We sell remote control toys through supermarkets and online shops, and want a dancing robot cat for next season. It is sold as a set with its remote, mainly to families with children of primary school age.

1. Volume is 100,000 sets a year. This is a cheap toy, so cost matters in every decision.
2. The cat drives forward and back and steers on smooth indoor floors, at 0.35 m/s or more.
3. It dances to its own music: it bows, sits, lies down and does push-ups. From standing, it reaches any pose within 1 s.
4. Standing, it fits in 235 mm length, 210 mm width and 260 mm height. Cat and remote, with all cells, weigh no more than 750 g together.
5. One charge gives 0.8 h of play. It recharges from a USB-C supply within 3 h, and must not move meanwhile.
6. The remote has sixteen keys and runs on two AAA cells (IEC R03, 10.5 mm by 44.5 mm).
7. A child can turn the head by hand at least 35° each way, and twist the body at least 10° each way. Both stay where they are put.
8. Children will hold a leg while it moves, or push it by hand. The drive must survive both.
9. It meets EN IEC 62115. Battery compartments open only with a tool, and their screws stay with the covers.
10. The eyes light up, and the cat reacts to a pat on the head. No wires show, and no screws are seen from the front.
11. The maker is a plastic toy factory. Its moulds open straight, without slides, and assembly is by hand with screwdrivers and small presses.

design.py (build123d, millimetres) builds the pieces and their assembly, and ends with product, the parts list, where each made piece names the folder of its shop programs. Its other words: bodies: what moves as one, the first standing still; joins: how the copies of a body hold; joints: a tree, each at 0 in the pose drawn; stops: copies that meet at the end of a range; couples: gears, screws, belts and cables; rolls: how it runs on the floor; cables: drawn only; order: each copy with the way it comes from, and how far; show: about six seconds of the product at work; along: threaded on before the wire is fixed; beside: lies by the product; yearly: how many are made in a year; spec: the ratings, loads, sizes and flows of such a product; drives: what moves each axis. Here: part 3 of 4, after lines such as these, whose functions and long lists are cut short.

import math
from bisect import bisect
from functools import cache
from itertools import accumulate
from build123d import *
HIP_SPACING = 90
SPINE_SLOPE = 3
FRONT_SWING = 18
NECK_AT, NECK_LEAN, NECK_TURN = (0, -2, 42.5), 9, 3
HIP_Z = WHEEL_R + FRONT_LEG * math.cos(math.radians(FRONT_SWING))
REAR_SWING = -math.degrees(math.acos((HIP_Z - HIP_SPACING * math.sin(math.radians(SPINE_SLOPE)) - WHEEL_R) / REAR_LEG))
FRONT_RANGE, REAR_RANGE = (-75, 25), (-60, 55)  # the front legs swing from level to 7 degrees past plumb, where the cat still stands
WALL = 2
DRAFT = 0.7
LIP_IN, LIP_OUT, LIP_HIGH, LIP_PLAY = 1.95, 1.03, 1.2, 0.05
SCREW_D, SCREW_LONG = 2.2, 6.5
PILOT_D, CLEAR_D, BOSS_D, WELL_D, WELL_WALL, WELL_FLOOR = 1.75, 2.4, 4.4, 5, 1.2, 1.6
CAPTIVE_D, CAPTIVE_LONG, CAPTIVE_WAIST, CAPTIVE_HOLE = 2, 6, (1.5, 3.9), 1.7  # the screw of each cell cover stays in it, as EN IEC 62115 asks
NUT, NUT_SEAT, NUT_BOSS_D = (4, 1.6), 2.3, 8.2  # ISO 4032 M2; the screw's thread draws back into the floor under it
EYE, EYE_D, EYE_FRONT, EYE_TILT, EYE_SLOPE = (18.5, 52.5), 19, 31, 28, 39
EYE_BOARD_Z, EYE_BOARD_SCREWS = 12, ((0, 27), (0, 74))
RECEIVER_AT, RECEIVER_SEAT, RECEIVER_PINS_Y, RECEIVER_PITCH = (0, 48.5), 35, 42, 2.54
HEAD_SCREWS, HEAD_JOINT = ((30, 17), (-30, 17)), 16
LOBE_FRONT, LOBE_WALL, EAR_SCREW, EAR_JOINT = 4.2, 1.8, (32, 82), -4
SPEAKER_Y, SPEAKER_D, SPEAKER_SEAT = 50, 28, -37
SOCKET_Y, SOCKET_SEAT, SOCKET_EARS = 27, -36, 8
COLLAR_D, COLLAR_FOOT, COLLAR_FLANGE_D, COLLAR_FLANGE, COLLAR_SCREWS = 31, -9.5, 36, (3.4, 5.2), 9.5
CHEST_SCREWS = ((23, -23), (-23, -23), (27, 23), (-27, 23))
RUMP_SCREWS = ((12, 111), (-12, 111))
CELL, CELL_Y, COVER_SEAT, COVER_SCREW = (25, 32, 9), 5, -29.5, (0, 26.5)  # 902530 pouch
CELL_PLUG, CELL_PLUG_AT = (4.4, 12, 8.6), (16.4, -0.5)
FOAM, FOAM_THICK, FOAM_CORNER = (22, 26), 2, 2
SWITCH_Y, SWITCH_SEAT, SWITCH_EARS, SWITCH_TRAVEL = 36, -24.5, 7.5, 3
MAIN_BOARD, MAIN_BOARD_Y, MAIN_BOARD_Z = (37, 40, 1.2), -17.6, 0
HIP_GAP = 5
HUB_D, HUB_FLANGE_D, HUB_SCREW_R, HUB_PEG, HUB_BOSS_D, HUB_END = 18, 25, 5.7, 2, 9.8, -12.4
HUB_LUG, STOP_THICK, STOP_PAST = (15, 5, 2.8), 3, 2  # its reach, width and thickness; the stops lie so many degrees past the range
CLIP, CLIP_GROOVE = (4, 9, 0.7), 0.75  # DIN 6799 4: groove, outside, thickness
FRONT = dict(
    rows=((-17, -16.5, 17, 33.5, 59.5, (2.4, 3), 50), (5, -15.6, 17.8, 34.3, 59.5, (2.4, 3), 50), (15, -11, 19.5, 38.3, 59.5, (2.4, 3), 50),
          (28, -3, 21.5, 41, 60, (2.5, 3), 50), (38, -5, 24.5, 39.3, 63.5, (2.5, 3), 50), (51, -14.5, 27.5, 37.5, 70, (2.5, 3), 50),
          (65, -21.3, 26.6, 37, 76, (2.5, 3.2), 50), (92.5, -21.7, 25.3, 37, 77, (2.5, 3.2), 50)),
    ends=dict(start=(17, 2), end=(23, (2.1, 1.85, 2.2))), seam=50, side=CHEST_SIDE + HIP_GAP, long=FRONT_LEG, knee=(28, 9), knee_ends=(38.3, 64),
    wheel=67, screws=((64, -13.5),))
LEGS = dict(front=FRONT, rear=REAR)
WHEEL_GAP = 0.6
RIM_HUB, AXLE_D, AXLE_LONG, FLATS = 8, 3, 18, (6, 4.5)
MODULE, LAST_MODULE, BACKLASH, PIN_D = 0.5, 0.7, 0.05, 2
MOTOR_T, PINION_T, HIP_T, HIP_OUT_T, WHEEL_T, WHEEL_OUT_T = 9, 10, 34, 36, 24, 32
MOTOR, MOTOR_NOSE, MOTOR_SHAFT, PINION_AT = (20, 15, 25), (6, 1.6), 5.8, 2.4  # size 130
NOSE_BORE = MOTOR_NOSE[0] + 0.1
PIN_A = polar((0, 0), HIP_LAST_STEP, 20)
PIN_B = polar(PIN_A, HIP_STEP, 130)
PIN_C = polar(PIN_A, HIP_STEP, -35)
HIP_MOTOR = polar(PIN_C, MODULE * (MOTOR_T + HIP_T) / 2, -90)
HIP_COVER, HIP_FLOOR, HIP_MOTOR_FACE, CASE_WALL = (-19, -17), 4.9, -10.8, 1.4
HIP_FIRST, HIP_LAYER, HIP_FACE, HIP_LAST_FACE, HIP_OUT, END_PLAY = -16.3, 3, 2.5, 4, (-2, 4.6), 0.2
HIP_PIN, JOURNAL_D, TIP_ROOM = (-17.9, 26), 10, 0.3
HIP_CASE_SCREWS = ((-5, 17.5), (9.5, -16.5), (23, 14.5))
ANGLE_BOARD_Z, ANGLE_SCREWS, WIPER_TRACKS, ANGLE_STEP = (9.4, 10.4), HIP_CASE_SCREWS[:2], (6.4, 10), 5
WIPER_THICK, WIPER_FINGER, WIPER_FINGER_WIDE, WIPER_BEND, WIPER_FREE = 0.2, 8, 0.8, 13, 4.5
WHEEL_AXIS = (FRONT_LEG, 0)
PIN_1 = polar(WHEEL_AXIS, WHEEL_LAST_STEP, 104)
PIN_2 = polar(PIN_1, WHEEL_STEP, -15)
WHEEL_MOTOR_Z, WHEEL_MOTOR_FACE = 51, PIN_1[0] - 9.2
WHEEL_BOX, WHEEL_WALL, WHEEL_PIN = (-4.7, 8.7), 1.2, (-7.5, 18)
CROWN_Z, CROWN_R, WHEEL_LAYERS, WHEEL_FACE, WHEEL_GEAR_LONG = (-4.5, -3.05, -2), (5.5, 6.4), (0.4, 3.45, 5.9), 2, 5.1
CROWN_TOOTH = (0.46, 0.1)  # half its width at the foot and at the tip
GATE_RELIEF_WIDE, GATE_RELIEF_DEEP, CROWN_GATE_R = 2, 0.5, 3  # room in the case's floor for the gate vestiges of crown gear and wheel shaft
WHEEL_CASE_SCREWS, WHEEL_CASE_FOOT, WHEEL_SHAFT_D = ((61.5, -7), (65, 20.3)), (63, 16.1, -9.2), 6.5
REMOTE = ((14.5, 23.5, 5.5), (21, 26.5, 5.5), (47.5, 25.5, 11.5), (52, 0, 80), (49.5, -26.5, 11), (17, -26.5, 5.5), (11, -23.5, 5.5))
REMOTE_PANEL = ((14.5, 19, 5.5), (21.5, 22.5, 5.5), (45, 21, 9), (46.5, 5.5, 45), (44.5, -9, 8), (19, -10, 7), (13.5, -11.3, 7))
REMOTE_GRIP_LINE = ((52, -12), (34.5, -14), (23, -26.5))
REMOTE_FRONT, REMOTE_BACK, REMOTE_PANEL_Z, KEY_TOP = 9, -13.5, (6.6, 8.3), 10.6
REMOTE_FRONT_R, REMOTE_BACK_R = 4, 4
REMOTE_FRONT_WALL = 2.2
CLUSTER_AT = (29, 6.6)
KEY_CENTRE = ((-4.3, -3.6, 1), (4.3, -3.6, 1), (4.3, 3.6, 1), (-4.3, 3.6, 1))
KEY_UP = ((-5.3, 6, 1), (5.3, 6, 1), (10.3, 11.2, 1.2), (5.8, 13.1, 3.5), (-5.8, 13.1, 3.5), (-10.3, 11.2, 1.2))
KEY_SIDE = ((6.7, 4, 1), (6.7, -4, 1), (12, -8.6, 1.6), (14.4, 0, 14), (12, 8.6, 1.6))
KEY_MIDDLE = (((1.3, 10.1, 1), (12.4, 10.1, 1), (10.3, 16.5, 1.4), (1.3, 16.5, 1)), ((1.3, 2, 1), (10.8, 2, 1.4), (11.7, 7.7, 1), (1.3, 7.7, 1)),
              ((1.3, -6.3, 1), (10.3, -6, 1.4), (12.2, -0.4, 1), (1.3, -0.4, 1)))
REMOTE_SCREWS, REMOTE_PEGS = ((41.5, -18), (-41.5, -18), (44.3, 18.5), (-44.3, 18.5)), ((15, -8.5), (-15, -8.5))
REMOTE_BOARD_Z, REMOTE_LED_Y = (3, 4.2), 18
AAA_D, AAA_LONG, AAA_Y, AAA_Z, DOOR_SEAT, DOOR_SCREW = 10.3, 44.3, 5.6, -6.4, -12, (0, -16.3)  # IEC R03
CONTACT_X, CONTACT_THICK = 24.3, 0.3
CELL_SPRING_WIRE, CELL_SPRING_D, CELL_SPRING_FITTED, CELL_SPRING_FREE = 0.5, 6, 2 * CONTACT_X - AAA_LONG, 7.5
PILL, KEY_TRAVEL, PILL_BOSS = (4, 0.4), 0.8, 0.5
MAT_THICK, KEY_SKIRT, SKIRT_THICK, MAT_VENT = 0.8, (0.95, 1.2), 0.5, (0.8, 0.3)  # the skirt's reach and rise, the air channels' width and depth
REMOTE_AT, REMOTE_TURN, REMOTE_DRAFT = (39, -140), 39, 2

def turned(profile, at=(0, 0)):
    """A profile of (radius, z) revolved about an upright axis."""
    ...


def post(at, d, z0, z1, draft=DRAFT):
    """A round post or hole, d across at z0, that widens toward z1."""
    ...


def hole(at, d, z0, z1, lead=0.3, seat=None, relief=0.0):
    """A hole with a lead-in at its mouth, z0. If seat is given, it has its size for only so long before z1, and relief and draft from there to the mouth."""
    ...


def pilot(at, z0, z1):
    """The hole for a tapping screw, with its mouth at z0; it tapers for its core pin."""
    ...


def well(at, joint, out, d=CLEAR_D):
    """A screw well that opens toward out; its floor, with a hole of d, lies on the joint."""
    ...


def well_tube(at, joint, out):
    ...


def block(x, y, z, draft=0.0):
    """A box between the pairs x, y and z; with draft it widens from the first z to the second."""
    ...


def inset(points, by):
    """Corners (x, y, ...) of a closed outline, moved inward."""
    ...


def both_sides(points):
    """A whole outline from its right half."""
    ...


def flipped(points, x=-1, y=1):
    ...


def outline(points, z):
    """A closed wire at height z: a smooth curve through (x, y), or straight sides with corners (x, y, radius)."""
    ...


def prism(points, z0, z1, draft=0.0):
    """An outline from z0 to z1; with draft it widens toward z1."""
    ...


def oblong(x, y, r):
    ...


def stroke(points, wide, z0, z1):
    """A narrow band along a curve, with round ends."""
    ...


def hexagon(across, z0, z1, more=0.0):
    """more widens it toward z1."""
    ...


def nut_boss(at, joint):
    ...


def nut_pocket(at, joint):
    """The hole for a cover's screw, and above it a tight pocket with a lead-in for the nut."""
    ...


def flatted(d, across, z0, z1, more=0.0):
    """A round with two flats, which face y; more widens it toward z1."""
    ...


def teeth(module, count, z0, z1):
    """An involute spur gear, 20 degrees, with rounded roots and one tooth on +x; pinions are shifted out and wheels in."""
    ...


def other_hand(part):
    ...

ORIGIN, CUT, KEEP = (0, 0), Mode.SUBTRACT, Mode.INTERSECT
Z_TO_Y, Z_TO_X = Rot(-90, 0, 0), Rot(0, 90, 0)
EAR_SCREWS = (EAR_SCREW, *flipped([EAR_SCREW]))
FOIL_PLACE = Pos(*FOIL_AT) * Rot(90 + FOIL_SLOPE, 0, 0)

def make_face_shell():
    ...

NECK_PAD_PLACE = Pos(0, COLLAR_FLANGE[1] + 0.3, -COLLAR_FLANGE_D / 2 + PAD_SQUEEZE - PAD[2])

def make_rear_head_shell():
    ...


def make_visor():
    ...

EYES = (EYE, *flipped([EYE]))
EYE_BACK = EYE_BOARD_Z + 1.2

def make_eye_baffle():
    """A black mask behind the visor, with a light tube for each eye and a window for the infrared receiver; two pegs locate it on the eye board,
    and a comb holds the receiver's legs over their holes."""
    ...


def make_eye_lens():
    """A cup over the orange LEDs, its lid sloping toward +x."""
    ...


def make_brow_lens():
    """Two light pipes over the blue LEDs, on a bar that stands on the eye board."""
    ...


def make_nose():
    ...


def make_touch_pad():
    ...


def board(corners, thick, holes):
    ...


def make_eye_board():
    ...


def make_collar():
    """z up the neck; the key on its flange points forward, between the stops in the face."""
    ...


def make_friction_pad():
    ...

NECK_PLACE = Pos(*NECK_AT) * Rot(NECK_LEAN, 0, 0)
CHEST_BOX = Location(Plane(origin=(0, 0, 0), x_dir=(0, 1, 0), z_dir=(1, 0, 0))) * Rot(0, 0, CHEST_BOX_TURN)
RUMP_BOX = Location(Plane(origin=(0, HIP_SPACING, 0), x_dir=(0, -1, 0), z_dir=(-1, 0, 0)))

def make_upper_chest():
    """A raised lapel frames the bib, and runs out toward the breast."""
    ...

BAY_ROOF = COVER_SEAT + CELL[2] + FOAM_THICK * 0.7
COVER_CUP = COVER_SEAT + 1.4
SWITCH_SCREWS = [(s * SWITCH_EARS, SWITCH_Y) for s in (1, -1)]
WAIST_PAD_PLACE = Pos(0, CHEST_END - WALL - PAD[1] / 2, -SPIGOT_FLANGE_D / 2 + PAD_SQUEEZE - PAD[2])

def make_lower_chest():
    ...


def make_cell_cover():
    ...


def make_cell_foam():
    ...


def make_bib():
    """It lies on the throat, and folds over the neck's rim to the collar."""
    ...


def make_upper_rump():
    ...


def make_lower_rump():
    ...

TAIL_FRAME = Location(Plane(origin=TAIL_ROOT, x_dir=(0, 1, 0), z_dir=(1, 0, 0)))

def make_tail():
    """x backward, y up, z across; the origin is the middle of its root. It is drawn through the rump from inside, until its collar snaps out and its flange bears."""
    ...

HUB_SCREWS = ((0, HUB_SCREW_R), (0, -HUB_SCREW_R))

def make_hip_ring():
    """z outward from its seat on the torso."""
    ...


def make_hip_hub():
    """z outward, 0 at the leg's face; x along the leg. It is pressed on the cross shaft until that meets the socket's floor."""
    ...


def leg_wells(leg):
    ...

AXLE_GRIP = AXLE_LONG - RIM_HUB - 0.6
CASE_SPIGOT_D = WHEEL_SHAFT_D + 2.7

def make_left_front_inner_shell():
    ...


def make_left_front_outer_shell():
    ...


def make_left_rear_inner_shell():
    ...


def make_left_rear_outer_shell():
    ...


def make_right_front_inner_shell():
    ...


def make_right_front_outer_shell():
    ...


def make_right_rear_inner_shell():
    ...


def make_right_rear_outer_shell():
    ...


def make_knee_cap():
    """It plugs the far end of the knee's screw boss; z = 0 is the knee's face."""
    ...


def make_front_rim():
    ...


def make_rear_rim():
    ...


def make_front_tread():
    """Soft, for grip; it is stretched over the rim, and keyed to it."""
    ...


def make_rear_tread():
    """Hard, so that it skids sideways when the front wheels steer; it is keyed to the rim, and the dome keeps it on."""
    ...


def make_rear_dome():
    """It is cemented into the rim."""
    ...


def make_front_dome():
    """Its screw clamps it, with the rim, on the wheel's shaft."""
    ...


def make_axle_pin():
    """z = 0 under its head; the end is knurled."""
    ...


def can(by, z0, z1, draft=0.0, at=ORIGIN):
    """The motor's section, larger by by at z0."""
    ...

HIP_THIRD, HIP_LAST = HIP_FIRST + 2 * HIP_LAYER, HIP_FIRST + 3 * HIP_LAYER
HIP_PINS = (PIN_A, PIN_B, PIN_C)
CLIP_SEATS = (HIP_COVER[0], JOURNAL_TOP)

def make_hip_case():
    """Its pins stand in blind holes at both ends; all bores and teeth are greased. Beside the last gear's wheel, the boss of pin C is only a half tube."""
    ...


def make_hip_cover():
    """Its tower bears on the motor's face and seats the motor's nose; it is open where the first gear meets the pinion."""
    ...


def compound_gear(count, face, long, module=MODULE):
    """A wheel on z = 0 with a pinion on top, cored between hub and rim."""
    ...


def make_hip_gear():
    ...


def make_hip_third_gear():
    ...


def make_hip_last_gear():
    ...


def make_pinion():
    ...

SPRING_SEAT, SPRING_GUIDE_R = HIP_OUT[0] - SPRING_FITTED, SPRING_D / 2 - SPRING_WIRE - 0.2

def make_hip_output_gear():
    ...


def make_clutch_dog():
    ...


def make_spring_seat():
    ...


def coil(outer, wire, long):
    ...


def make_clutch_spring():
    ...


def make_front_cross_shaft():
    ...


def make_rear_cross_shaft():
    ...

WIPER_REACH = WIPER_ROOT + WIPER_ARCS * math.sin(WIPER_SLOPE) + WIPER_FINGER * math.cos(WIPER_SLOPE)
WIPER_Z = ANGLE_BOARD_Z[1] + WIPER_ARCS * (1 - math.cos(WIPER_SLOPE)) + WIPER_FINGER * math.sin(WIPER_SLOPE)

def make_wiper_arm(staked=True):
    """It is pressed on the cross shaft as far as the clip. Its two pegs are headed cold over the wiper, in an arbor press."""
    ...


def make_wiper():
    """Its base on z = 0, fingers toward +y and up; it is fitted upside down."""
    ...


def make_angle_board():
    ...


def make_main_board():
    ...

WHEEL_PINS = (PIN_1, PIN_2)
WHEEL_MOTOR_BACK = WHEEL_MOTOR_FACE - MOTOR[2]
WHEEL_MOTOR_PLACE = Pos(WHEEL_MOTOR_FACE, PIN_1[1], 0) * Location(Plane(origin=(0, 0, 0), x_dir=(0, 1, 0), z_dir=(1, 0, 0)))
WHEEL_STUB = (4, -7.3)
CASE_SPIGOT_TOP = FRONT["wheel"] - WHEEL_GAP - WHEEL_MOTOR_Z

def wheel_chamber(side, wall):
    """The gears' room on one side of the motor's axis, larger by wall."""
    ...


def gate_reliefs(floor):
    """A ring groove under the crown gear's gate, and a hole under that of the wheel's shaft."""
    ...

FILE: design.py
@cache
def wheel_case(side):
    """side 1 is the cover, toward the wheel. The wheel's shaft runs in greased bores, at 170 rpm. The foot's screw has a blind hole beside the gears' room."""
    y, floor, flat = PIN_1[1], WHEEL_BOX[side > 0], side * (MOTOR[1] / 2 + 0.05)
    motor_room = (WHEEL_MOTOR_PLACE * can(0.05, -MOTOR[2], 1)).intersect(block((0, WHEEL_MOTOR_FACE + 0.11), (-20, 40), (-side, side * 20), -DRAFT)).solid()
    with BuildPart() as part:
        add(wheel_chamber(side, WHEEL_WALL))
        add((WHEEL_MOTOR_PLACE * can(WHEEL_WALL + 0.05, -11, 2)).intersect(block((WHEEL_MOTOR_FACE - 10, WHEEL_MOTOR_FACE + 1.55), (-20, 40), (0, side * 20), -DRAFT)))
        add([block((WHEEL_MOTOR_BACK - 1.3, WHEEL_MOTOR_FACE), (y - 3.5, y + 3.5), (flat, flat + side * WHEEL_WALL)), block((WHEEL_MOTOR_BACK - 1.3, WHEEL_MOTOR_BACK - 0.05), (y - 3.5, y + 3.5), (side * 5.4, flat)),
             block((WHEEL_MOTOR_FACE + 1, PIN_1[0] - 4), (y - 4.6, y + 4.6), (floor + side * WHEEL_WALL, 0), 0.6),
             *(post(p, BOSS_D, sum(WHEEL_PIN) + 1 if side > 0 else WHEEL_PIN[0] - 1, floor) for p in WHEEL_PINS)])
        add([stroke((p, q), 3.6, 0, WELL_FLOOR - 0.1 if side > 0 else -2.5) for p, q in zip(WHEEL_CASE_SCREWS, (WHEEL_AXIS, PIN_1))])
        if side > 0:
            add([turned(((0, floor), (CASE_SPIGOT_D / 2 + 1, floor), (CASE_SPIGOT_D / 2 + 0.95, CASE_SPIGOT_TOP - WALL - 0.05), (CASE_SPIGOT_D / 2, CASE_SPIGOT_TOP - WALL - 0.05),
                         (CASE_SPIGOT_D / 2, CASE_SPIGOT_TOP - 0.3), (CASE_SPIGOT_D / 2 - 0.3, CASE_SPIGOT_TOP), (0, CASE_SPIGOT_TOP)), WHEEL_AXIS),
                 *(post(p, 5.6, WELL_FLOOR, 0) for p in WHEEL_CASE_SCREWS)])
        else:
            add([post(WHEEL_AXIS, WHEEL_STUB[0] + 2.6, WHEEL_STUB[1] - 1.2, floor), post(WHEEL_CASE_FOOT[:2], BOSS_D, WHEEL_CASE_FOOT[2], 0), *(post(p, 5.2, -6.5, 0) for p in WHEEL_CASE_SCREWS)])
            add(post(PIN_1, 2 * (CROWN_GATE_R + WHEEL_WALL) + GATE_RELIEF_WIDE, floor - GATE_RELIEF_DEEP - WHEEL_WALL, floor))
        add([*wheel_chamber(side, 0), motor_room, WHEEL_MOTOR_PLACE * post(ORIGIN, NOSE_BORE, -1, 1.7, 0), WHEEL_MOTOR_PLACE * post(ORIGIN, 6.8, 1.7, 6, 0)], mode=CUT)
        if side > 0:
            add([hole(WHEEL_AXIS, WHEEL_SHAFT_D + 0.1, floor, CASE_SPIGOT_TOP + 1, seat=1.5), *(hole(p, PIN_D + 0.05, floor, sum(WHEEL_PIN) + 0.1, 0.2) for p in WHEEL_PINS), *(post(p, CLEAR_D, -1, 3, 0) for p in WHEEL_CASE_SCREWS)], mode=CUT)
        else:
            add(post(PIN_2, 3.7, WHEEL_LAYERS[0] - 0.1, floor - 0.5))
            add([hole(WHEEL_AXIS, WHEEL_STUB[0] + 0.2, floor, WHEEL_STUB[1] - 0.1), hole(PIN_1, PIN_D - 0.03, floor, WHEEL_PIN[0], 0.2), hole(PIN_2, PIN_D - 0.03, WHEEL_LAYERS[0] - 0.1, WHEEL_PIN[0], 0.2, 3),
                 pilot(WHEEL_CASE_FOOT[:2], WHEEL_CASE_FOOT[2], -2), *(pilot(p, 0, -5.5) for p in WHEEL_CASE_SCREWS)], mode=CUT)
            add(gate_reliefs(floor), mode=CUT)
    return part.part


def make_left_wheel_case():
    return wheel_case(-1)


def make_left_wheel_cover():
    return wheel_case(1)


def make_right_wheel_case():
    return other_hand(wheel_case(-1))


def make_right_wheel_cover():
    return other_hand(wheel_case(1))


def make_crown_gear():
    (low, root, tip), (foot, land) = CROWN_Z, CROWN_TOOTH
    with BuildPart() as tooth:
        with BuildSketch(Plane.YZ.offset(CROWN_R[0])):
            Polygon((-foot, root - 0.1), (foot, root - 0.1), (land, tip), (-land, tip), align=None)
        extrude(amount=CROWN_R[1] - CROWN_R[0] - 0.05)
    with BuildPart() as part:
        add(post(ORIGIN, 2 * CROWN_R[1], low, root, 0))
        add(teeth(MODULE, PINION_T, root, WHEEL_LAYERS[1] - 0.1))
        with PolarLocations(0, WHEEL_T):
            add(tooth.part)
        add(hole(ORIGIN, PIN_D + 0.1, low, 5, 0.2), mode=CUT)
    return part.part


def make_wheel_gear():
    return compound_gear(WHEEL_T, WHEEL_FACE, WHEEL_GEAR_LONG)


WHEEL_SHOULDER = FRONT["wheel"] - WHEEL_MOTOR_Z


def make_wheel_shaft():
    low, high, end = WHEEL_LAYERS[2], WHEEL_BOX[1] - 0.3, WHEEL_SHOULDER + RIM_HUB - 0.1
    with BuildPart() as part:
        add(teeth(MODULE, WHEEL_OUT_T, low, high))
        add([turned(((0, WHEEL_STUB[1]), (WHEEL_STUB[0] / 2 - 0.4, WHEEL_STUB[1]), (WHEEL_STUB[0] / 2 - 0.08, WHEEL_STUB[1] + 0.4), (WHEEL_STUB[0] / 2 + 0.04, low), (0, low))),
             post(ORIGIN, WHEEL_SHAFT_D - 0.1, WHEEL_SHOULDER, high), flatted(*FLATS, WHEEL_SHOULDER, end)])
        add(pilot(ORIGIN, end, low), mode=CUT)
    return part.part


# ---------------------------------------------------------------- Bought parts
def make_screw():
    """TAPPING 2.2x6.5"""
    with BuildPart() as part:
        add(turned(((0, -SCREW_LONG), (0.2, -SCREW_LONG), (SCREW_D / 2, 1.76 - SCREW_LONG), (SCREW_D / 2, 0), (2.1, 0), (2.1, 1.06), (1.4, 1.83), (0, 1.83))))
        add([block((-1.1, 1.1), (-0.25, 0.25), (0.85, 2)), block((-0.25, 0.25), (-1.1, 1.1), (0.85, 2))], mode=CUT)
    return part.part

def make_captive_screw():
    """A pan head M2 with a waisted shank. Its thread is turned through the cover's hole once, and then keeps it there."""
    r, (waist, plain) = CAPTIVE_D / 2, CAPTIVE_WAIST
    with BuildPart() as part:
        add(turned(((0, -CAPTIVE_LONG), (r - 0.2, -CAPTIVE_LONG), (r, 0.2 - CAPTIVE_LONG), (r, -plain), (waist / 2, -plain), (waist / 2, 0), (2, 0), (2, 1), (1.3, 1.6), (0, 1.6))))
        add([block((-1, 1), (-0.25, 0.25), (0.7, 2)), block((-0.25, 0.25), (-1, 1), (0.7, 2))], mode=CUT)
    return part.part


def make_nut():
    """ISO 4032 M2"""
    r, high = NUT[0] / 2, NUT[1]
    with BuildPart() as part:
        add(hexagon(NUT[0], 0, high))
        add(turned(((CAPTIVE_D / 2, 0), (r - 0.05, 0), (r + 0.45, 0.3), (r + 0.45, high - 0.3), (r - 0.05, high), (CAPTIVE_D / 2, high))), mode=KEEP)
    return part.part


def dowel(long):
    """ISO 2338"""
    return turned(((0, 0), (PIN_D / 2 - 0.2, 0), (PIN_D / 2, 0.2), (PIN_D / 2, long - 0.2), (PIN_D / 2 - 0.2, long), (0, long)))


def make_clip():
    """DIN 6799 4, open toward +x."""
    with BuildPart() as part:
        with BuildSketch():
            Circle(CLIP[1] / 2)
            Circle(CLIP[0] / 2, mode=CUT)
            Rectangle(CLIP[1], 3.34, align=(Align.MIN, Align.CENTER), mode=CUT)
        extrude(amount=CLIP[2])
    return part.part


def make_motor():
    """Size 130, shaft along +z from the face; it is ordered with a short, knurled shaft."""
    with BuildPart() as part:
        add([can(0, -MOTOR[2], 0), post(ORIGIN, MOTOR_NOSE[0], 0, MOTOR_NOSE[1], 0), post(ORIGIN, 10, -MOTOR[2], -MOTOR[2] - 2, 0)])
        add([block((s * 6.4, s * 8), (-0.2, 0.2), (-MOTOR[2] - 1.8, -MOTOR[2])) for s in (1, -1)])
        add([post(ORIGIN, PIN_D + 0.06, -MOTOR[2] - 1, 2, 0), post(ORIGIN, 13.4, -18, -3, 0)], mode=CUT)
    return part.part


def make_rotor():
    return turned(((0, -MOTOR[2] - 0.9), (PIN_D / 2, -MOTOR[2] - 0.9), (PIN_D / 2, -17.9), (6.4, -17.9), (6.4, -3.1), (PIN_D / 2, -3.1), (PIN_D / 2, MOTOR_SHAFT - 0.2), (PIN_D / 2 - 0.2, MOTOR_SHAFT), (0, MOTOR_SHAFT)))


def make_cell():
    with BuildPart() as part:
        Box(*CELL, align=(Align.CENTER, Align.CENTER, Align.MIN))
        fillet(part.edges().filter_by(Axis.Y), 2)
    return part.part


def make_cell_plug():
    """Plug and socket, mated."""
    with BuildPart() as part:
        Box(*CELL_PLUG, align=(Align.CENTER, Align.CENTER, Align.MIN))
        chamfer(part.edges().filter_by(Axis.Y), 0.4)
    return part.part


RECEIVER_FOOT, RECEIVER_THICK = 4.85, 2.8


def make_receiver():
    """Minicast package: its lens on z = 0 toward +z, its leads toward -y."""
    with BuildPart() as part:
        add(block((-2.5, 2.5), (-RECEIVER_FOOT, 2.1), (-RECEIVER_THICK, 0)))
        Sphere(2, 0, 90, align=None)
    return part.part


def make_key_pill():
    return post(ORIGIN, PILL[0], 0, PILL[1], 0)


def make_speaker():
    """Its cone faces -z."""
    r = SPEAKER_D / 2
    return turned(((0, 1.2), (5, 1.6), (r - 1.6, 0.3), (r - 1.6, 0), (r, 0), (r, 2.2), (r - 2, 2.4), (7.5, 3.4), (7.5, 5.4), (0, 5.4)))


def make_socket():
    """USB-C, its mouth toward -z."""
    with BuildPart() as part:
        add([prism(oblong((-SOCKET_EARS - 2.4, SOCKET_EARS + 2.4), (-2.6, 2.6), 2), 0, 1.6), prism(oblong((-4.47, 4.47), (-1.63, 1.63), 1.4), -5.8, 3.5)])
        add([prism(oblong((-4.17, 4.17), (-1.28, 1.28), 1.2), -6, 0.4), *(post((s * SOCKET_EARS, 0), CLEAR_D, -1, 3, 0) for s in (1, -1))], mode=CUT)
        add(block((-3.35, 3.35), (-0.35, 0.35), (-4.8, 0.5)))
    return part.part


def make_switch():
    """Its knob points to -z."""
    with BuildPart() as part:
        add([prism(oblong((-SWITCH_EARS - 2.3, SWITCH_EARS + 2.3), (-2.8, 2.8), 1), 0, 0.8), block((-5.2, 5.2), (-2.8, 2.8), (0, 4.8)), *(block((x - 0.3, x + 0.3), (-0.7, 0.7), (4.8, 7)) for x in (-3, 0, 3))])
        add([block((-3.05, 3.05), (-1.55, 1.55), (-1, 1)), block((-4.05, 4.05), (-2.05, 2.05), (0.8, 3)), *(post((s * SWITCH_EARS, 0), CLEAR_D, -1, 3, 0) for s in (1, -1))], mode=CUT)
    return part.part


def make_switch_knob():
    with BuildPart() as part:
        add([block((-1.5, 1.5), (-1.5, 1.5), (-7, 1)), block((-2.5, 2.5), (-2, 2), (0.85, 2.95))])
    return part.part


def make_aaa_cell():
    r = AAA_D / 2
    return turned(((0, 0), (r - 0.4, 0), (r, 0.5), (r, AAA_LONG - 1.7), (r - 0.4, AAA_LONG - 1.2), (1.85, AAA_LONG - 1.2), (1.85, AAA_LONG), (0, AAA_LONG)))


def make_led():
    with BuildPart() as part:
        add([post(ORIGIN, 3.8, 0, 1, 0), post(ORIGIN, 3, 1, 3.66, 0), *(block((s * 1, s * 1.5), (-0.25, 0.25), (-4, 0)) for s in (1, -1))])
        with Locations((0, 0, 3.66)):
            Sphere(1.5, 0, 90, align=None)
    return part.part


# ---------------------------------------------------------------- Remote
def moved(points, by):
    return tuple((p[0] + by[0], p[1] + by[1], *p[2:]) for p in points)


CLUSTER = [moved(k, CLUSTER_AT) for k in (KEY_CENTRE, KEY_UP, flipped(KEY_UP, 1, -1), KEY_SIDE, flipped(KEY_SIDE))]
KEYS = [flipped(k, s) for k in (*CLUSTER, *KEY_MIDDLE) for s in (1, -1)]
KEY_CENTRES = [(sum(p[0] for p in k) / len(k), sum(p[1] for p in k) / len(k)) for k in KEYS]
REMOTE_BOARD = both_sides(((41, -11.3), (45.5, -6.5), (45.5, 13), (37.3, 21.2), (20.5, 21.2), (17.8, 18.1)))
REMOTE_JOINT, REMOTE_PEG_HOLE = -1.5, 2.2
MAT_TOP = REMOTE_BOARD_Z[1] + MAT_THICK
MAT_POSTS = [(s * x, y) for s in (1, -1) for x, y in ((15.6, 16.4), (42, -5), (30, -9.6), (4, -9.6))]
AAA_BAY = oblong((-CONTACT_X - CONTACT_THICK - 0.05, CONTACT_X + CONTACT_THICK + 0.05), (-AAA_Y - AAA_D / 2 - 0.35, AAA_Y + AAA_D / 2 + 0.35), 0.5)
AAA_ROOF = AAA_Z + AAA_D / 2 + 0.25
DOOR = ((-26.5, -13, 2), (-4.3, -13, 1), (-4.3, -20.3, 4), (4.3, -20.3, 4), (4.3, -13, 1), (26.5, -13, 2), (26.5, 13, 2), (-26.5, 13, 2))
DOOR_CUP = DOOR_SEAT + 2
CONTACT_WIDE, CONTACT_HIGH = 9, 10.7
CONTACTS = [(s, y) for s in (1, -1) for y in (AAA_Y, -AAA_Y)]


def remote_shell(top, edge, wall=0.0):
    """One half of the remote from its seam to top, its edge rounded."""
    way = math.copysign(1, top)
    with BuildPart() as part:
        add(Solid.extrude_taper(Face(outline(inset(both_sides(REMOTE), wall), -way * bool(wall))), (0, 0, top - way * (wall - bool(wall))), REMOTE_DRAFT))
        fillet(part.faces().sort_by(Axis.Z)[-1 if way > 0 else 0].edges(), edge - wall)
    return part.part


def led_seat():
    return Pos(0, REMOTE_LED_Y, 0) * Z_TO_Y * turned(((0, -1.5), (1.7, -1.5), (1.7, -0.05), (2, -0.05), (2, 1.05), (1.6, 1.05), (1.6, 8), (0, 8)))


def make_remote_front():
    under, top = REMOTE_PANEL_Z
    with BuildPart() as room:
        add(remote_shell(REMOTE_FRONT, REMOTE_FRONT_R, REMOTE_FRONT_WALL))
        add([prism(inset(both_sides(REMOTE_PANEL), -1), under, REMOTE_FRONT), block((-3, 3), (REMOTE_LED_Y + 0.4, REMOTE[0][1] - 1), (0, REMOTE_FRONT), DRAFT)], mode=CUT)
    with BuildPart() as grip_lines:
        add([prism(flipped(band, s), 0.5, 12) for s in (1, -1) for band in [grip_band()]])
        add(remote_shell(REMOTE_FRONT, REMOTE_FRONT_R, 0.45), mode=CUT)
    with BuildPart() as part:
        add(remote_shell(REMOTE_FRONT, REMOTE_FRONT_R))
        add(grip_lines.part, mode=CUT)
        add(room.part, mode=CUT)
        add([*(post(p, BOSS_D, REMOTE_JOINT, REMOTE_FRONT - 1.5) for p in REMOTE_SCREWS), *(post(p, 2, REMOTE_BOARD_Z[0] - 1, MAT_TOP, 0) for p in REMOTE_PEGS),
             *(post(p, d, MAT_TOP, under + 0.5) for posts, d in ((REMOTE_PEGS, 3.4), (MAT_POSTS, 2.4)) for p in posts)])
        add(prism(inset(both_sides(REMOTE), LIP_OUT), 0, -LIP_HIGH).cut(prism(inset(both_sides(REMOTE), REMOTE_FRONT_WALL), 1, -2), block((-3.4, 3.4), (0, 40), (-2, 1))))
        add([prism(both_sides(REMOTE_PANEL), top, REMOTE_FRONT + 1), *(prism(inset(k, -0.25), under - 1, REMOTE_FRONT + 1) for k in KEYS), led_seat(),
             *(pilot(p, REMOTE_JOINT, under) for p in REMOTE_SCREWS)], mode=CUT)
    return part.part


def grip_band():
    """The groove that sets off each grip."""
    a, b, c = REMOTE_GRIP_LINE
    return ((a[0] + 4, a[1] + 1, 0.2), (b[0] - 0.2, b[1] + 0.5, 5), (c[0] - 3.6, c[1] - 3, 0.2), (c[0] - 2.9, c[1] - 3.7, 0.2), (b[0] + 0.2, b[1] - 0.5, 4), (a[0] + 4, a[1], 0.2))


def contact_guides():
    """Ribs that form the slots in which the cell contacts stand."""
    return [block((s * (CONTACT_X - 1.1), s * (CONTACT_X - 0.05)), (y + t * (CONTACT_WIDE / 2 - 0.6), y + t * (AAA_Y + 0.6)), (AAA_ROOF - 2.2, AAA_ROOF + 0.5)) for s, y in CONTACTS for t in (1, -1)]


DOOR_TONGUE = ((-5, 5), DOOR[-1][1] + 1.7)
DOOR_TONGUE_ROOT = 2  # the length on which the tongue stands on the door
BOARD_POSTS = [(s * x, y) for s in (1, -1) for x, y in ((9, 16.5), (32, 16), (32, -2), (41, 6.5), (20, 6.5), (7.5, -4))]


def door_pocket():
    """The window over the ledge that holds the door's tongue."""
    return block((DOOR_TONGUE[0][0] - 0.3, DOOR_TONGUE[0][1] + 0.3), (AAA_BAY[2][1] - 0.3, DOOR_TONGUE[1] + 0.4), (DOOR_SEAT - 0.05, AAA_ROOF + 1.5), 0.5)


def make_remote_back():
    with BuildPart() as room:
        add(remote_shell(REMOTE_BACK, REMOTE_BACK_R, WALL))
        add([prism(inset(AAA_BAY, -1.3), AAA_ROOF + 1.3, REMOTE_BACK, DRAFT), prism(inset(DOOR, -1.3), DOOR_SEAT + 1.3, REMOTE_BACK), post(DOOR_SCREW, 10.2, DOOR_CUP + 1.3, REMOTE_BACK),
             nut_boss(DOOR_SCREW, DOOR_CUP), *(well_tube(p, REMOTE_JOINT, REMOTE_BACK) for p in REMOTE_SCREWS), block((-3, 3), (REMOTE_LED_Y - 1.2, REMOTE[0][1] - 1), (0, REMOTE_BACK), DRAFT)], mode=CUT)
    with BuildPart() as part:
        add(remote_shell(REMOTE_BACK, REMOTE_BACK_R))
        add(room.part, mode=CUT)
        add([post(p, 2.6, REMOTE_BOARD_Z[0], REMOTE_BACK + 1.5) for p in BOARD_POSTS])
        add(prism(inset(both_sides(REMOTE), LIP_OUT - LIP_PLAY), 0.001, -LIP_HIGH - 0.15).cut(prism(inset(both_sides(REMOTE), WALL + 0.4), 1, -2), block((-3.2, 3.2), (0, 40), (-2, 1))), mode=CUT)
        add([prism(AAA_BAY, AAA_ROOF, REMOTE_BACK - 1, 0.5), prism(inset(DOOR, -0.2), DOOR_SEAT, REMOTE_BACK - 1), post(DOOR_SCREW, 7.8, DOOR_CUP, REMOTE_BACK), *nut_pocket(DOOR_SCREW, DOOR_CUP),
             door_pocket(), led_seat(), *(well(p, REMOTE_JOINT, REMOTE_BACK - 1) for p in REMOTE_SCREWS)], mode=CUT)
        add(contact_guides())
        add([block((s * (CONTACT_X - 0.7), s * (CONTACT_X + CONTACT_THICK + 0.05)), (y - 1.3, y + 1.3), (AAA_ROOF - 0.5, AAA_ROOF + 2)) for s, y in CONTACTS], mode=CUT)
    return part.part


def make_remote_door():
    with BuildPart() as part:
        add(prism(DOOR, DOOR_SEAT, REMOTE_BACK))
        add(remote_shell(REMOTE_BACK, REMOTE_BACK_R), mode=KEEP)
        add([post(DOOR_SCREW, 7, DOOR_CUP, DOOR_SEAT - 0.5), block(DOOR_TONGUE[0], (DOOR[-1][1] - DOOR_TONGUE_ROOT, DOOR_TONGUE[1]), (DOOR_SEAT, DOOR_SEAT + 1.2))])
        add(well(DOOR_SCREW, DOOR_CUP, REMOTE_BACK - 1, CAPTIVE_HOLE), mode=CUT)
    return part.part


def skirt(key, *rings):
    """A solid through a key's outline at each (how much larger, z)."""
    return Solid.make_loft([outline(inset(key, -more), z) for more, z in rings], ruled=True)


def make_key_mat():
    """Each key stands on a thin conical skirt, which buckles with a click, and carries a conductive pill on a boss. Channels in the underside let the air out."""
    low, (reach, rise) = REMOTE_BOARD_Z[1], KEY_SKIRT
    pill = low + KEY_TRAVEL + PILL[1]
    roof, flat = pill + PILL_BOSS, SKIRT_THICK * math.hypot(reach, rise) / rise

    def inside(z):
        return reach * (1 - (z - MAT_TOP) / rise) - flat, z

    with BuildPart() as part:
        with BuildSketch(Plane.XY.offset(low)):
            Polygon(*REMOTE_BOARD, align=None)
            with Locations(*REMOTE_PEGS):
                Circle(REMOTE_PEG_HOLE / 2, mode=CUT)
        extrude(amount=MAT_THICK)
        add([skirt(k, (reach, MAT_TOP), (0, MAT_TOP + rise), (0, KEY_TOP - 0.5), (-0.5, KEY_TOP)) for k in KEYS])
        foot = inside(low + MAT_VENT[1] + 0.1)
        add([skirt(k, (foot[0], low), foot, inside(roof)) for k in KEYS], mode=CUT)
        add([post(p, PILL[0], pill, roof + 0.1, 0) for p in KEY_CENTRES])
        add([block((x - MAT_VENT[0] / 2, x + MAT_VENT[0] / 2), (-20, 30), (low, low + MAT_VENT[1])) for x in {round(x / 3) * 3 for x, _ in KEY_CENTRES}], mode=CUT)
    return part.part


def make_remote_board():
    return board(REMOTE_BOARD, REMOTE_BOARD_Z[1] - REMOTE_BOARD_Z[0], [(p, REMOTE_PEG_HOLE) for p in REMOTE_PEGS])


CONTACT_TAB = (2, 2.8)
CONTACT_OUTLINE = both_sides(((CONTACT_WIDE / 2, 0), (CONTACT_WIDE / 2, CONTACT_HIGH), (CONTACT_TAB[0] / 2, CONTACT_HIGH), (CONTACT_TAB[0] / 2, CONTACT_HIGH + CONTACT_TAB[1])))


def make_cell_contact():
    """A plate on z = 0 with a solder tab toward +y. Those at the cells' minus ends carry a spring."""
    with BuildPart() as part:
        with BuildSketch():
            Polygon(*CONTACT_OUTLINE, align=None)
        extrude(amount=CONTACT_THICK)
    return part.part


def make_cell_spring():
    return coil(CELL_SPRING_D, CELL_SPRING_WIRE, CELL_SPRING_FITTED)


# ---------------------------------------------------------------- Where the pieces lie
TORSO = Pos(0, 0, HIP_Z) * Rot(-SPINE_SLOPE, 0, 0)
COLLAR_PLACE = TORSO * NECK_PLACE
HEAD_PLACE = COLLAR_PLACE * Rot(0, 0, NECK_TURN) * Rot(90, 0, 0)
MAIN_BOARD_PLACE = TORSO * Pos(0, MAIN_BOARD_Y, MAIN_BOARD_Z) * Rot(90, 0, 0)
REMOTE_PLACE = Pos(*REMOTE_AT, 0) * Rot(0, 0, REMOTE_TURN) * Rot(90 - REMOTE_DRAFT, 0, 0) * Pos(0, -min(p[1] for p in REMOTE), 0)
OVER = Rot(180, 0, 0)
SIDES = (("left", 1), ("right", -1))
BOXES = dict(front=TORSO * CHEST_BOX, rear=TORSO * RUMP_BOX)


def leg_place(y, swing):
    a = math.radians(swing)
    return Location(Plane(origin=(TORSO * Pos(0, y, 0)).position, x_dir=(0, -math.sin(a), -math.cos(a)), z_dir=(1, 0, 0)))


LEG_PLACES = dict(front=leg_place(0, FRONT_SWING), rear=leg_place(HIP_SPACING, REAR_SWING))
CORNERS = [(end, s) for end in LEGS for _, s in SIDES]


def on_leg(end, s, at, z, turn=0.0):
    """A place on the left leg (s = 1) or its image on the right one, z pointing outward."""
    return LEG_PLACES[end] * Pos(*at, s * z) * Rot(0, 0, turn) * (OVER if s < 0 else Pos())


def wheel_place(end, s):
    return on_leg(end, s, (LEGS[end]["long"], 0), LEGS[end]["wheel"])


def spot(place, *p):
    return [round(v, 3) for v in (place * Pos(*p)).position]


def way(place, *d):
    return [round(v, 5) for v in (place * Pos(*d)).position - place.position]


def meshed(turn, count, at, other_count, other_at):
    """The angle at which a gear at other_at meshes with one that stands at turn."""
    line = math.degrees(math.atan2(other_at[1] - at[1], other_at[0] - at[0]))
    return line + 180 - (turn - line) * count / other_count + 180 / other_count


def hip_turns(end):
    """Angles of shaft, last gear, third, second and first gear, pinion and wiper in a hip gearbox."""
    x, y, _ = way(BOXES[end].inverse() * LEG_PLACES[end], 1, 0, 0)
    turns = [math.degrees(math.atan2(y, x))]
    train = (ORIGIN, PIN_A, PIN_B, PIN_A, PIN_C, HIP_MOTOR)
    for k, (a, b) in enumerate(zip(train, train[1:])):
        turns.append(meshed(turns[-1], HIP_T if k else HIP_OUT_T, a, MOTOR_T if b == HIP_MOTOR else PINION_T, b))
    middle = sum(FRONT_RANGE if end == "front" else REAR_RANGE) / 2 * way(BOXES[end], 0, 0, 1)[0]
    return [*turns, turns[0] + 60 * round((180 - middle - turns[0]) / 60)]


def wheel_turns():
    """Angles of the third and second gear, the crown gear and the pinion in a wheel gearbox."""
    third = meshed(0, WHEEL_OUT_T, WHEEL_AXIS, PINION_T, PIN_1)
    second = meshed(third, WHEEL_T, PIN_1, PINION_T, PIN_2)
    crown = meshed(second, WHEEL_T, PIN_2, PINION_T, PIN_1)
    return third, second, crown, -90 + 180 / MOTOR_T - (crown - 180) * WHEEL_T / MOTOR_T


HIP_TURNS, WHEEL_TURNS = {end: hip_turns(end) for end in LEGS}, wheel_turns()
WIPER_ENDS = [HIP_TURNS[end][-1] + (a + math.copysign(STOP_PAST, a)) * way(BOXES[end], 0, 0, 1)[0] for end, span in zip(LEGS, (FRONT_RANGE, REAR_RANGE)) for a in span]


def in_box(end, at, z, stage=None):
    return BOXES[end] * Pos(*at, z) * Rot(0, 0, 0 if stage is None else HIP_TURNS[end][stage])


def in_shin(s, at, z, turn=0.0):
    return on_leg("front", s, at, WHEEL_MOTOR_Z + z, turn)


def wheel_motor_place(s, turn=0.0):
    return LEG_PLACES["front"] * Pos(0, 0, s * WHEEL_MOTOR_Z) * WHEEL_MOTOR_PLACE * Rot(0, 0, s * turn)


def hip_motor_place(end, stage=None):
    return in_box(end, HIP_MOTOR, HIP_MOTOR_FACE, stage) * OVER


def clip_place(end, s):
    return in_box(end, ORIGIN, CLIP_SEATS[s > 0]) * (OVER if s < 0 else Pos())


def in_bay(s, far):
    """A place on the axis of an AAA cell, so far from its minus contact."""
    return REMOTE_PLACE * Pos(s * (far - CONTACT_X), s * AAA_Y, AAA_Z) * Rot(0, s * 90, 0)


def contact_place(s, y):
    return REMOTE_PLACE * Location(Plane(origin=(s * (CONTACT_X + CONTACT_THICK), y, AAA_ROOF - CONTACT_HIGH), x_dir=(0, -s, 0), z_dir=(-s, 0, 0)))


MOTOR_PLACES = [*(hip_motor_place(end) for end in LEGS), *(wheel_motor_place(s) for _, s in SIDES)]
ROTOR_PLACES = [*(hip_motor_place(end, 5) for end in LEGS), *(wheel_motor_place(s, WHEEL_TURNS[3]) for _, s in SIDES)]
COVER_JOINTS = (TORSO * Pos(*COVER_SCREW, COVER_CUP), REMOTE_PLACE * Pos(*DOOR_SCREW, DOOR_CUP))

# Every tapping screw by its job; its head bears on z = 0 and its shank points to -z.
SCREW_PLACES = {
    **{f"{end} hip case": [in_box(end, p, HIP_COVER[0]) * OVER for p in HIP_CASE_SCREWS] for end in LEGS},
    **{f"{end} angle board": [in_box(end, p, ANGLE_BOARD_Z[1]) for p in ANGLE_SCREWS] for end in LEGS},
    **{f"{hand} {end} hub": [on_leg(end, s, p, LEGS[end]["side"] + HUB_PEG + WELL_FLOOR) for p in HUB_SCREWS] for end in LEGS for hand, s in SIDES},
    **{f"{hand} {end} leg": [on_leg(end, s, p, LEGS[end]["seam"] - WELL_FLOOR) * OVER for p in leg_wells(LEGS[end])] for end in LEGS for hand, s in SIDES},
    **{f"{hand} wheel case": [in_shin(s, p, WELL_FLOOR) for p in WHEEL_CASE_SCREWS] for hand, s in SIDES},
    **{f"{hand} case foot": [in_shin(s, WHEEL_CASE_FOOT[:2], WHEEL_CASE_FOOT[2] - WELL_FLOOR) * OVER] for hand, s in SIDES},
    **{f"{hand} wheel": [wheel_place("front", s) * Pos(0, 0, RIM_HUB + WELL_FLOOR)] for hand, s in SIDES},
    "eye board": [HEAD_PLACE * Pos(*p, EYE_BOARD_Z) * OVER for p in EYE_BOARD_SCREWS],
    "socket": [HEAD_PLACE * Pos(s * SOCKET_EARS, SOCKET_Y, SOCKET_SEAT + 1.6) for s in (1, -1)],
    "head": [HEAD_PLACE * Pos(*p, HEAD_JOINT - WELL_FLOOR) * OVER for p in HEAD_SCREWS],
    "ears": [HEAD_PLACE * Pos(*p, EAR_JOINT - WELL_FLOOR) * OVER for p in EAR_SCREWS],
    "collar": [COLLAR_PLACE * Pos(s * COLLAR_SCREWS, 0, COLLAR_FOOT - WALL) * OVER for s in (1, -1)],
    "switch": [TORSO * Pos(*p, SWITCH_SEAT + 0.8) for p in SWITCH_SCREWS],
    "chest": [TORSO * Pos(*p, -WELL_FLOOR) * OVER for p in CHEST_SCREWS],
    "rump": [TORSO * Pos(*p, -WELL_FLOOR) * OVER for p in RUMP_SCREWS],
    "remote": [REMOTE_PLACE * Pos(*p, REMOTE_JOINT - WELL_FLOOR) * OVER for p in REMOTE_SCREWS],
}
SCREWS = {job: [f"Screw-{last - k}" for k in range(len(places))][::-1] for (job, places), last in zip(SCREW_PLACES.items(), accumulate(map(len, SCREW_PLACES.values())))}


if __name__ == "__main__":
    screw, motor, rotor, pinion, hip_gear, wheel_gear = make_screw(), make_motor(), make_rotor(), make_pinion(), make_hip_gear(), make_wheel_gear()
    hip_pin, wheel_pin, pad, contact, aaa = dowel(HIP_PIN[1]), dowel(WHEEL_PIN[1]), make_friction_pad(), make_cell_contact(), make_aaa_cell()

    def copies(piece, places):
        return [place * piece for place in places]

    assembly = Compound(children=[
        TORSO * make_lower_chest(),  # Lower chest-1
        TORSO * make_upper_chest(),  # Upper chest-1
        TORSO * make_bib(),  # Bib-1
        TORSO * make_cell_cover(),  # Cell cover-1
        TORSO * Pos(0, CELL_Y, COVER_SEAT) * make_cell(),  # Cell-1
        TORSO * Pos(*CELL_PLUG_AT, COVER_SEAT) * make_cell_plug(),  # Cell plug-1
        TORSO * Pos(0, CELL_Y, BAY_ROOF - FOAM_THICK) * make_cell_foam(),  # Cell foam-1
        TORSO * Pos(0, SWITCH_Y, SWITCH_SEAT) * make_switch(),  # Switch-1
        TORSO * Pos(SWITCH_TRAVEL / 2, SWITCH_Y, SWITCH_SEAT) * make_switch_knob(),  # Switch knob-1
        MAIN_BOARD_PLACE * make_main_board(),  # Main board-1
        TORSO * WAIST_PAD_PLACE * pad,  # Friction pad-1
        TORSO * make_lower_rump(),  # Lower rump-1
        TORSO * make_upper_rump(),  # Upper rump-1
        TORSO * TAIL_FRAME * make_tail(),  # Tail-1
        COLLAR_PLACE * make_collar(),  # Collar-1
        HEAD_PLACE * make_face_shell(),  # Face shell-1
        HEAD_PLACE * make_rear_head_shell(),  # Rear head shell-1
        HEAD_PLACE * make_nose(),  # Nose-1
        HEAD_PLACE * make_visor(),  # Visor-1
        HEAD_PLACE * make_eye_baffle(),  # Eye baffle-1
        *copies(make_eye_lens(), [HEAD_PLACE * Pos(*p, EYE_BACK) * Rot(0, 0, a) for p, a in zip(EYES, (EYE_SLOPE, 180 - EYE_SLOPE))]),  # Eye lens
        HEAD_PLACE * make_brow_lens(),  # Brow lens-1
        HEAD_PLACE * Pos(*RECEIVER_AT, RECEIVER_SEAT) * make_receiver(),  # Infrared receiver-1
        HEAD_PLACE * Pos(0, 0, EYE_BOARD_Z) * make_eye_board(),  # Eye board-1
        HEAD_PLACE * FOIL_PLACE * make_touch_pad(),  # Touch pad-1
        HEAD_PLACE * Pos(0, SPEAKER_Y, SPEAKER_SEAT) * make_speaker(),  # Speaker-1
        HEAD_PLACE * Pos(0, SOCKET_Y, SOCKET_SEAT) * make_socket(),  # Charge socket-1
        HEAD_PLACE * NECK_PAD_PLACE * pad,  # Friction pad-2
        *copies(make_hip_case(), BOXES.values()),  # Hip case
        *copies(make_hip_cover(), BOXES.values()),  # Hip cover
        *copies(hip_pin, [in_box(end, p, HIP_PIN[0]) for end in LEGS for p in HIP_PINS]),  # Hip gear pin
        *copies(motor, MOTOR_PLACES),  # Motor
        *copies(rotor, ROTOR_PLACES),  # Rotor
        *copies(pinion, [place * Pos(0, 0, PINION_AT) for place in ROTOR_PLACES]),  # Pinion
        *copies(hip_gear, [in_box(end, p, HIP_FIRST + k * HIP_LAYER, 4 - k) for end in LEGS for k, p in enumerate((PIN_C, PIN_A))]),  # Hip gear
        *copies(make_hip_third_gear(), [in_box(end, PIN_B, HIP_THIRD, 2) for end in LEGS]),  # Hip third gear
        *copies(make_hip_last_gear(), [in_box(end, PIN_A, HIP_LAST, 1) for end in LEGS]),  # Hip last gear
        *copies(make_hip_output_gear(), [in_box(end, ORIGIN, 0, 0) for end in LEGS]),  # Hip output gear
        *copies(make_clutch_dog(), [in_box(end, ORIGIN, 0, 0) for end in LEGS]),  # Clutch dog
        *copies(make_clutch_spring(), [in_box(end, ORIGIN, SPRING_SEAT) for end in LEGS]),  # Clutch spring
        *copies(make_spring_seat(), [in_box(end, ORIGIN, 0, 0) for end in LEGS]),  # Spring seat
        in_box("front", ORIGIN, 0, 0) * make_front_cross_shaft(),  # Front cross shaft-1
        in_box("rear", ORIGIN, 0, 0) * make_rear_cross_shaft(),  # Rear cross shaft-1
        *copies(make_clip(), [clip_place(end, s) for end in LEGS for s in (-1, 1)]),  # Shaft clip
        *copies(make_angle_board(), [in_box(end, ORIGIN, ANGLE_BOARD_Z[0]) for end in LEGS]),  # Angle board
        *copies(make_wiper_arm(), [in_box(end, ORIGIN, 0, 6) for end in LEGS]),  # Wiper arm

        *copies(make_wiper(), [in_box(end, ORIGIN, WIPER_Z + WIPER_THICK, 6) * Pos(0, WIPER_REACH, 0) * OVER for end in LEGS]),  # Wiper
        *copies(make_hip_ring(), [on_leg(end, s, ORIGIN, LEGS[end]["side"] - HIP_GAP) for end, s in CORNERS]),  # Hip ring
        *copies(make_hip_hub(), [on_leg(end, s, ORIGIN, LEGS[end]["side"]) for end, s in CORNERS]),  # Hip hub
        LEG_PLACES["front"] * make_left_front_inner_shell(),  # Left front inner shell-1
        LEG_PLACES["front"] * make_left_front_outer_shell(),  # Left front outer shell-1
        LEG_PLACES["front"] * make_right_front_inner_shell(),  # Right front inner shell-1
        LEG_PLACES["front"] * make_right_front_outer_shell(),  # Right front outer shell-1
        LEG_PLACES["rear"] * make_left_rear_inner_shell(),  # Left rear inner shell-1
        LEG_PLACES["rear"] * make_left_rear_outer_shell(),  # Left rear outer shell-1
        LEG_PLACES["rear"] * make_right_rear_inner_shell(),  # Right rear inner shell-1
        LEG_PLACES["rear"] * make_right_rear_outer_shell(),  # Right rear outer shell-1
        *copies(make_knee_cap(), [on_leg(end, s, LEGS[end]["knee"], LEGS[end]["knee_ends"][1]) for end, s in CORNERS]),  # Knee cap
        LEG_PLACES["front"] * Pos(0, 0, WHEEL_MOTOR_Z) * make_left_wheel_case(),  # Left wheel case-1
        LEG_PLACES["front"] * Pos(0, 0, WHEEL_MOTOR_Z) * make_left_wheel_cover(),  # Left wheel cover-1
        LEG_PLACES["front"] * Pos(0, 0, -WHEEL_MOTOR_Z) * make_right_wheel_case(),  # Right wheel case-1
        LEG_PLACES["front"] * Pos(0, 0, -WHEEL_MOTOR_Z) * make_right_wheel_cover(),  # Right wheel cover-1
        *copies(wheel_pin, [in_shin(s, p, WHEEL_PIN[0]) for _, s in SIDES for p in WHEEL_PINS]),  # Wheel gear pin
        *copies(make_crown_gear(), [in_shin(s, PIN_1, 0, WHEEL_TURNS[2]) for _, s in SIDES]),  # Crown gear
        *copies(wheel_gear, [in_shin(s, p, WHEEL_LAYERS[k], WHEEL_TURNS[1 - k]) for _, s in SIDES for k, p in enumerate((PIN_2, PIN_1))]),  # Wheel gear
        *copies(make_wheel_shaft(), [in_shin(s, WHEEL_AXIS, 0) for _, s in SIDES]),  # Wheel shaft
        *copies(make_front_rim(), [wheel_place("front", s) for _, s in SIDES]),  # Front rim
        *copies(make_rear_rim(), [wheel_place("rear", s) for _, s in SIDES]),  # Rear rim
        *copies(make_front_tread(), [wheel_place("front", s) for _, s in SIDES]),  # Front tread
        *copies(make_rear_tread(), [wheel_place("rear", s) for _, s in SIDES]),  # Rear tread
        *copies(make_front_dome(), [wheel_place("front", s) for _, s in SIDES]),  # Front dome
        *copies(make_rear_dome(), [wheel_place("rear", s) for _, s in SIDES]),  # Rear dome
        *copies(make_axle_pin(), [wheel_place("rear", s) * Pos(0, 0, AXLE_LONG - AXLE_GRIP - WHEEL_GAP + 0.2) for _, s in SIDES]),  # Axle pin
        REMOTE_PLACE * make_remote_front(),  # Remote front-1
        REMOTE_PLACE * make_remote_back(),  # Remote back-1
        REMOTE_PLACE * make_remote_door(),  # Remote door-1
        REMOTE_PLACE * make_key_mat(),  # Key mat-1
        *copies(make_key_pill(), [REMOTE_PLACE * Pos(*p, REMOTE_BOARD_Z[1] + KEY_TRAVEL) for p in KEY_CENTRES]),  # Key pill
        REMOTE_PLACE * Pos(0, 0, REMOTE_BOARD_Z[0]) * make_remote_board(),  # Remote board-1
        REMOTE_PLACE * Pos(0, REMOTE_LED_Y, 0) * Z_TO_Y * make_led(),  # Infrared LED-1
        *copies(contact, [contact_place(s, y) for s, y in CONTACTS]),  # Cell contact
        *copies(make_cell_spring(), [in_bay(s, 0) for s in (1, -1)]),  # Cell spring
        *copies(aaa, [in_bay(s, CELL_SPRING_FITTED) for s in (1, -1)]),  # AAA cell
        *copies(make_captive_screw(), [place * Pos(0, 0, -WELL_FLOOR) * OVER for place in COVER_JOINTS]),  # Captive screw
        *copies(make_nut(), [place * Pos(0, 0, NUT_SEAT) for place in COVER_JOINTS]),  # Nut
        *copies(screw, [place for places in SCREW_PLACES.values() for place in places]),  # Screw
    ])


# ---------------------------------------------------------------- The product
LILAC, PURPLE, WHITE, GEAR = "#cdbbd9 plastic", "#8f2fa6 plastic", "#f6f6f6 plastic", "#efeadb plastic"
POM = "acetal (POM)"
MADE = {
    ("ABS", LILAC): ("Lower chest", "Upper chest", "Cell cover", "Lower rump", "Upper rump", "Face shell", "Rear head shell", "Front rim", "Rear rim", "Front dome", "Rear dome",
                     *(f"{hand} {end} {half} shell" for hand in ("Left", "Right") for end in LEGS for half in ("inner", "outer"))),
    ("ABS", PURPLE): ("Bib", "Collar", "Nose", "Hip ring", "Knee cap", "Rear tread"),
    ("ABS", WHITE): ("Remote front", "Remote back", "Remote door"),
    ("ABS", "#3a3a3e plastic"): ("Hip case", "Hip cover", "Left wheel case", "Left wheel cover", "Right wheel case", "Right wheel cover"),
    ("ABS", "black plastic"): ("Eye baffle",),
    ("TPE", PURPLE): ("Tail", "Front tread"),
    ("PC", "#141414 smoked clear"): ("Visor",),
    ("PC", "#ff9500 plastic"): ("Eye lens",),
    ("PC", "#1238ff plastic"): ("Brow lens",),
    (POM, GEAR): ("Hip gear", "Hip third gear", "Hip output gear", "Spring seat", "Wiper arm", "Hip hub", "Crown gear", "Wheel gear", "Wheel shaft"),
    ("PA6", GEAR): ("Pinion", "Hip last gear", "Clutch dog"),
    ("silicone", "#ff7fa3 rubber"): ("Key mat",),
    ("rubber NBR", "black rubber"): ("Friction pad",),
    ("foam", "dark grey foam"): ("Cell foam",),
    ("copper", "copper"): ("Touch pad",),
    ("phosphor bronze", "bronze"): ("Wiper",),
    ("steel DC01", "nickel"): ("Cell contact",),
    ("spring steel", "nickel"): ("Cell spring",),
    ("spring steel", "steel"): ("Clutch spring",),
    ("steel C45", "steel"): ("Front cross shaft", "Rear cross shaft"),
    ("cold-heading steel C10C", "steel"): ("Axle pin",),
    ("FR4", "green"): ("Main board", "Eye board", "Angle board", "Remote board"),
}
MOTOR_NAME = "brushed DC motor size 130, 3 to 4.5 V, 0.65 A for 0.9 mN m at 8400 rpm on 3 V, short knurled shaft, suppression capacitor across its tags"
SWITCH_NAME = "panel slide switch, SS-12F15, 50 V 0.5 A"
pieces = {name: {"folder": name.lower().replace(" ", "_"), "material": material, "finish": finish} for (material, finish), names in MADE.items() for name in names}
pieces["Wiper"]["flexible"] = True
pieces["Wiper arm"]["set"] = True
pieces |= {
    "Screw": {"bought": f"TAPPING {SCREW_D}x{SCREW_LONG}"},
    "Captive screw": {"bought": f"captive pan head screw M{CAPTIVE_D}x{CAPTIVE_LONG}, waisted shank", "material": "steel", "finish": "nickel", "grams": 0.2,
                      "threads": [{"male": True, "d": CAPTIVE_D, "pitch": 0.4, "from": [0, 0, -CAPTIVE_WAIST[1]], "to": [0, 0, -CAPTIVE_LONG]}]},
    "Nut": {"bought": f"ISO4032 M{CAPTIVE_D}"},
    "Hip gear pin": {"bought": f"ISO2338 {PIN_D}x{HIP_PIN[1]}"},
    "Wheel gear pin": {"bought": f"ISO2338 {PIN_D}x{WHEEL_PIN[1]}"},
    "Shaft clip": {"bought": f"DIN6799 {CLIP[0]}"},
    "Motor": {"bought": MOTOR_NAME, "material": "steel", "finish": "zinc steel", "grams": 12},
    "Rotor": {"bought": MOTOR_NAME, "material": "steel", "finish": "steel", "grams": 5},
    "Cell": {"bought": "high-rate lithium-ion pouch cell 902530, 3.7 V 600 mAh, 10 C (6 A), with protection board and thermistor", "finish": "aluminium", "grams": 15},
    "Cell plug": {"bought": "wire-to-wire plug and socket, 3 ways at 2.2 mm, keyed, 5 A", "material": "PA6", "finish": "white plastic", "grams": 0.4},
    "Switch": {"bought": SWITCH_NAME, "finish": "zinc steel", "grams": 0.9},
    "Switch knob": {"bought": SWITCH_NAME, "finish": "black plastic", "grams": 0.1},
    "Speaker": {"bought": "speaker 28 mm, 8 ohm 0.5 W", "finish": "blackened steel", "grams": 6},
    "Charge socket": {"bought": "USB-C panel socket 5 V 3 A, with CC resistors", "finish": "nickel", "grams": 1},
    "Infrared receiver": {"bought": "infrared receiver TSOP58138, 38 kHz", "finish": "black plastic", "grams": 0.3},
    "Key pill": {"bought": "conductive carbon rubber pill 4 x 0.4", "material": "silicone", "finish": "black rubber", "grams": 0.01},
    "Infrared LED": {"bought": "LED 3", "finish": "clear"},
    "AAA cell": {"bought": "CELL AAA"},
}

X, UP = [1, 0, 0], way(TORSO, 0, 0, 1)
FORWARD, NECK_UP = way(HEAD_PLACE, 0, 0, 1), way(COLLAR_PLACE, 0, 0, 1)
bodies, joins, joints, couples, drives, order = {"chest": []}, [], [], [], [], []


def against(direction):
    return [-v for v in direction]


def put(names, direction=None, travel=30):
    step = {"put": [names] if isinstance(names, str) else list(names)}
    return step | {"from": direction, "travel": travel} if direction else step


def screw_in(job, travel=12):
    return put(SCREWS[job], way(SCREW_PLACES[job][0], 0, 0, 1), travel)


def group(name, *steps):
    order.append({"group": name, "steps": list(steps)})
    return f"@{name}"
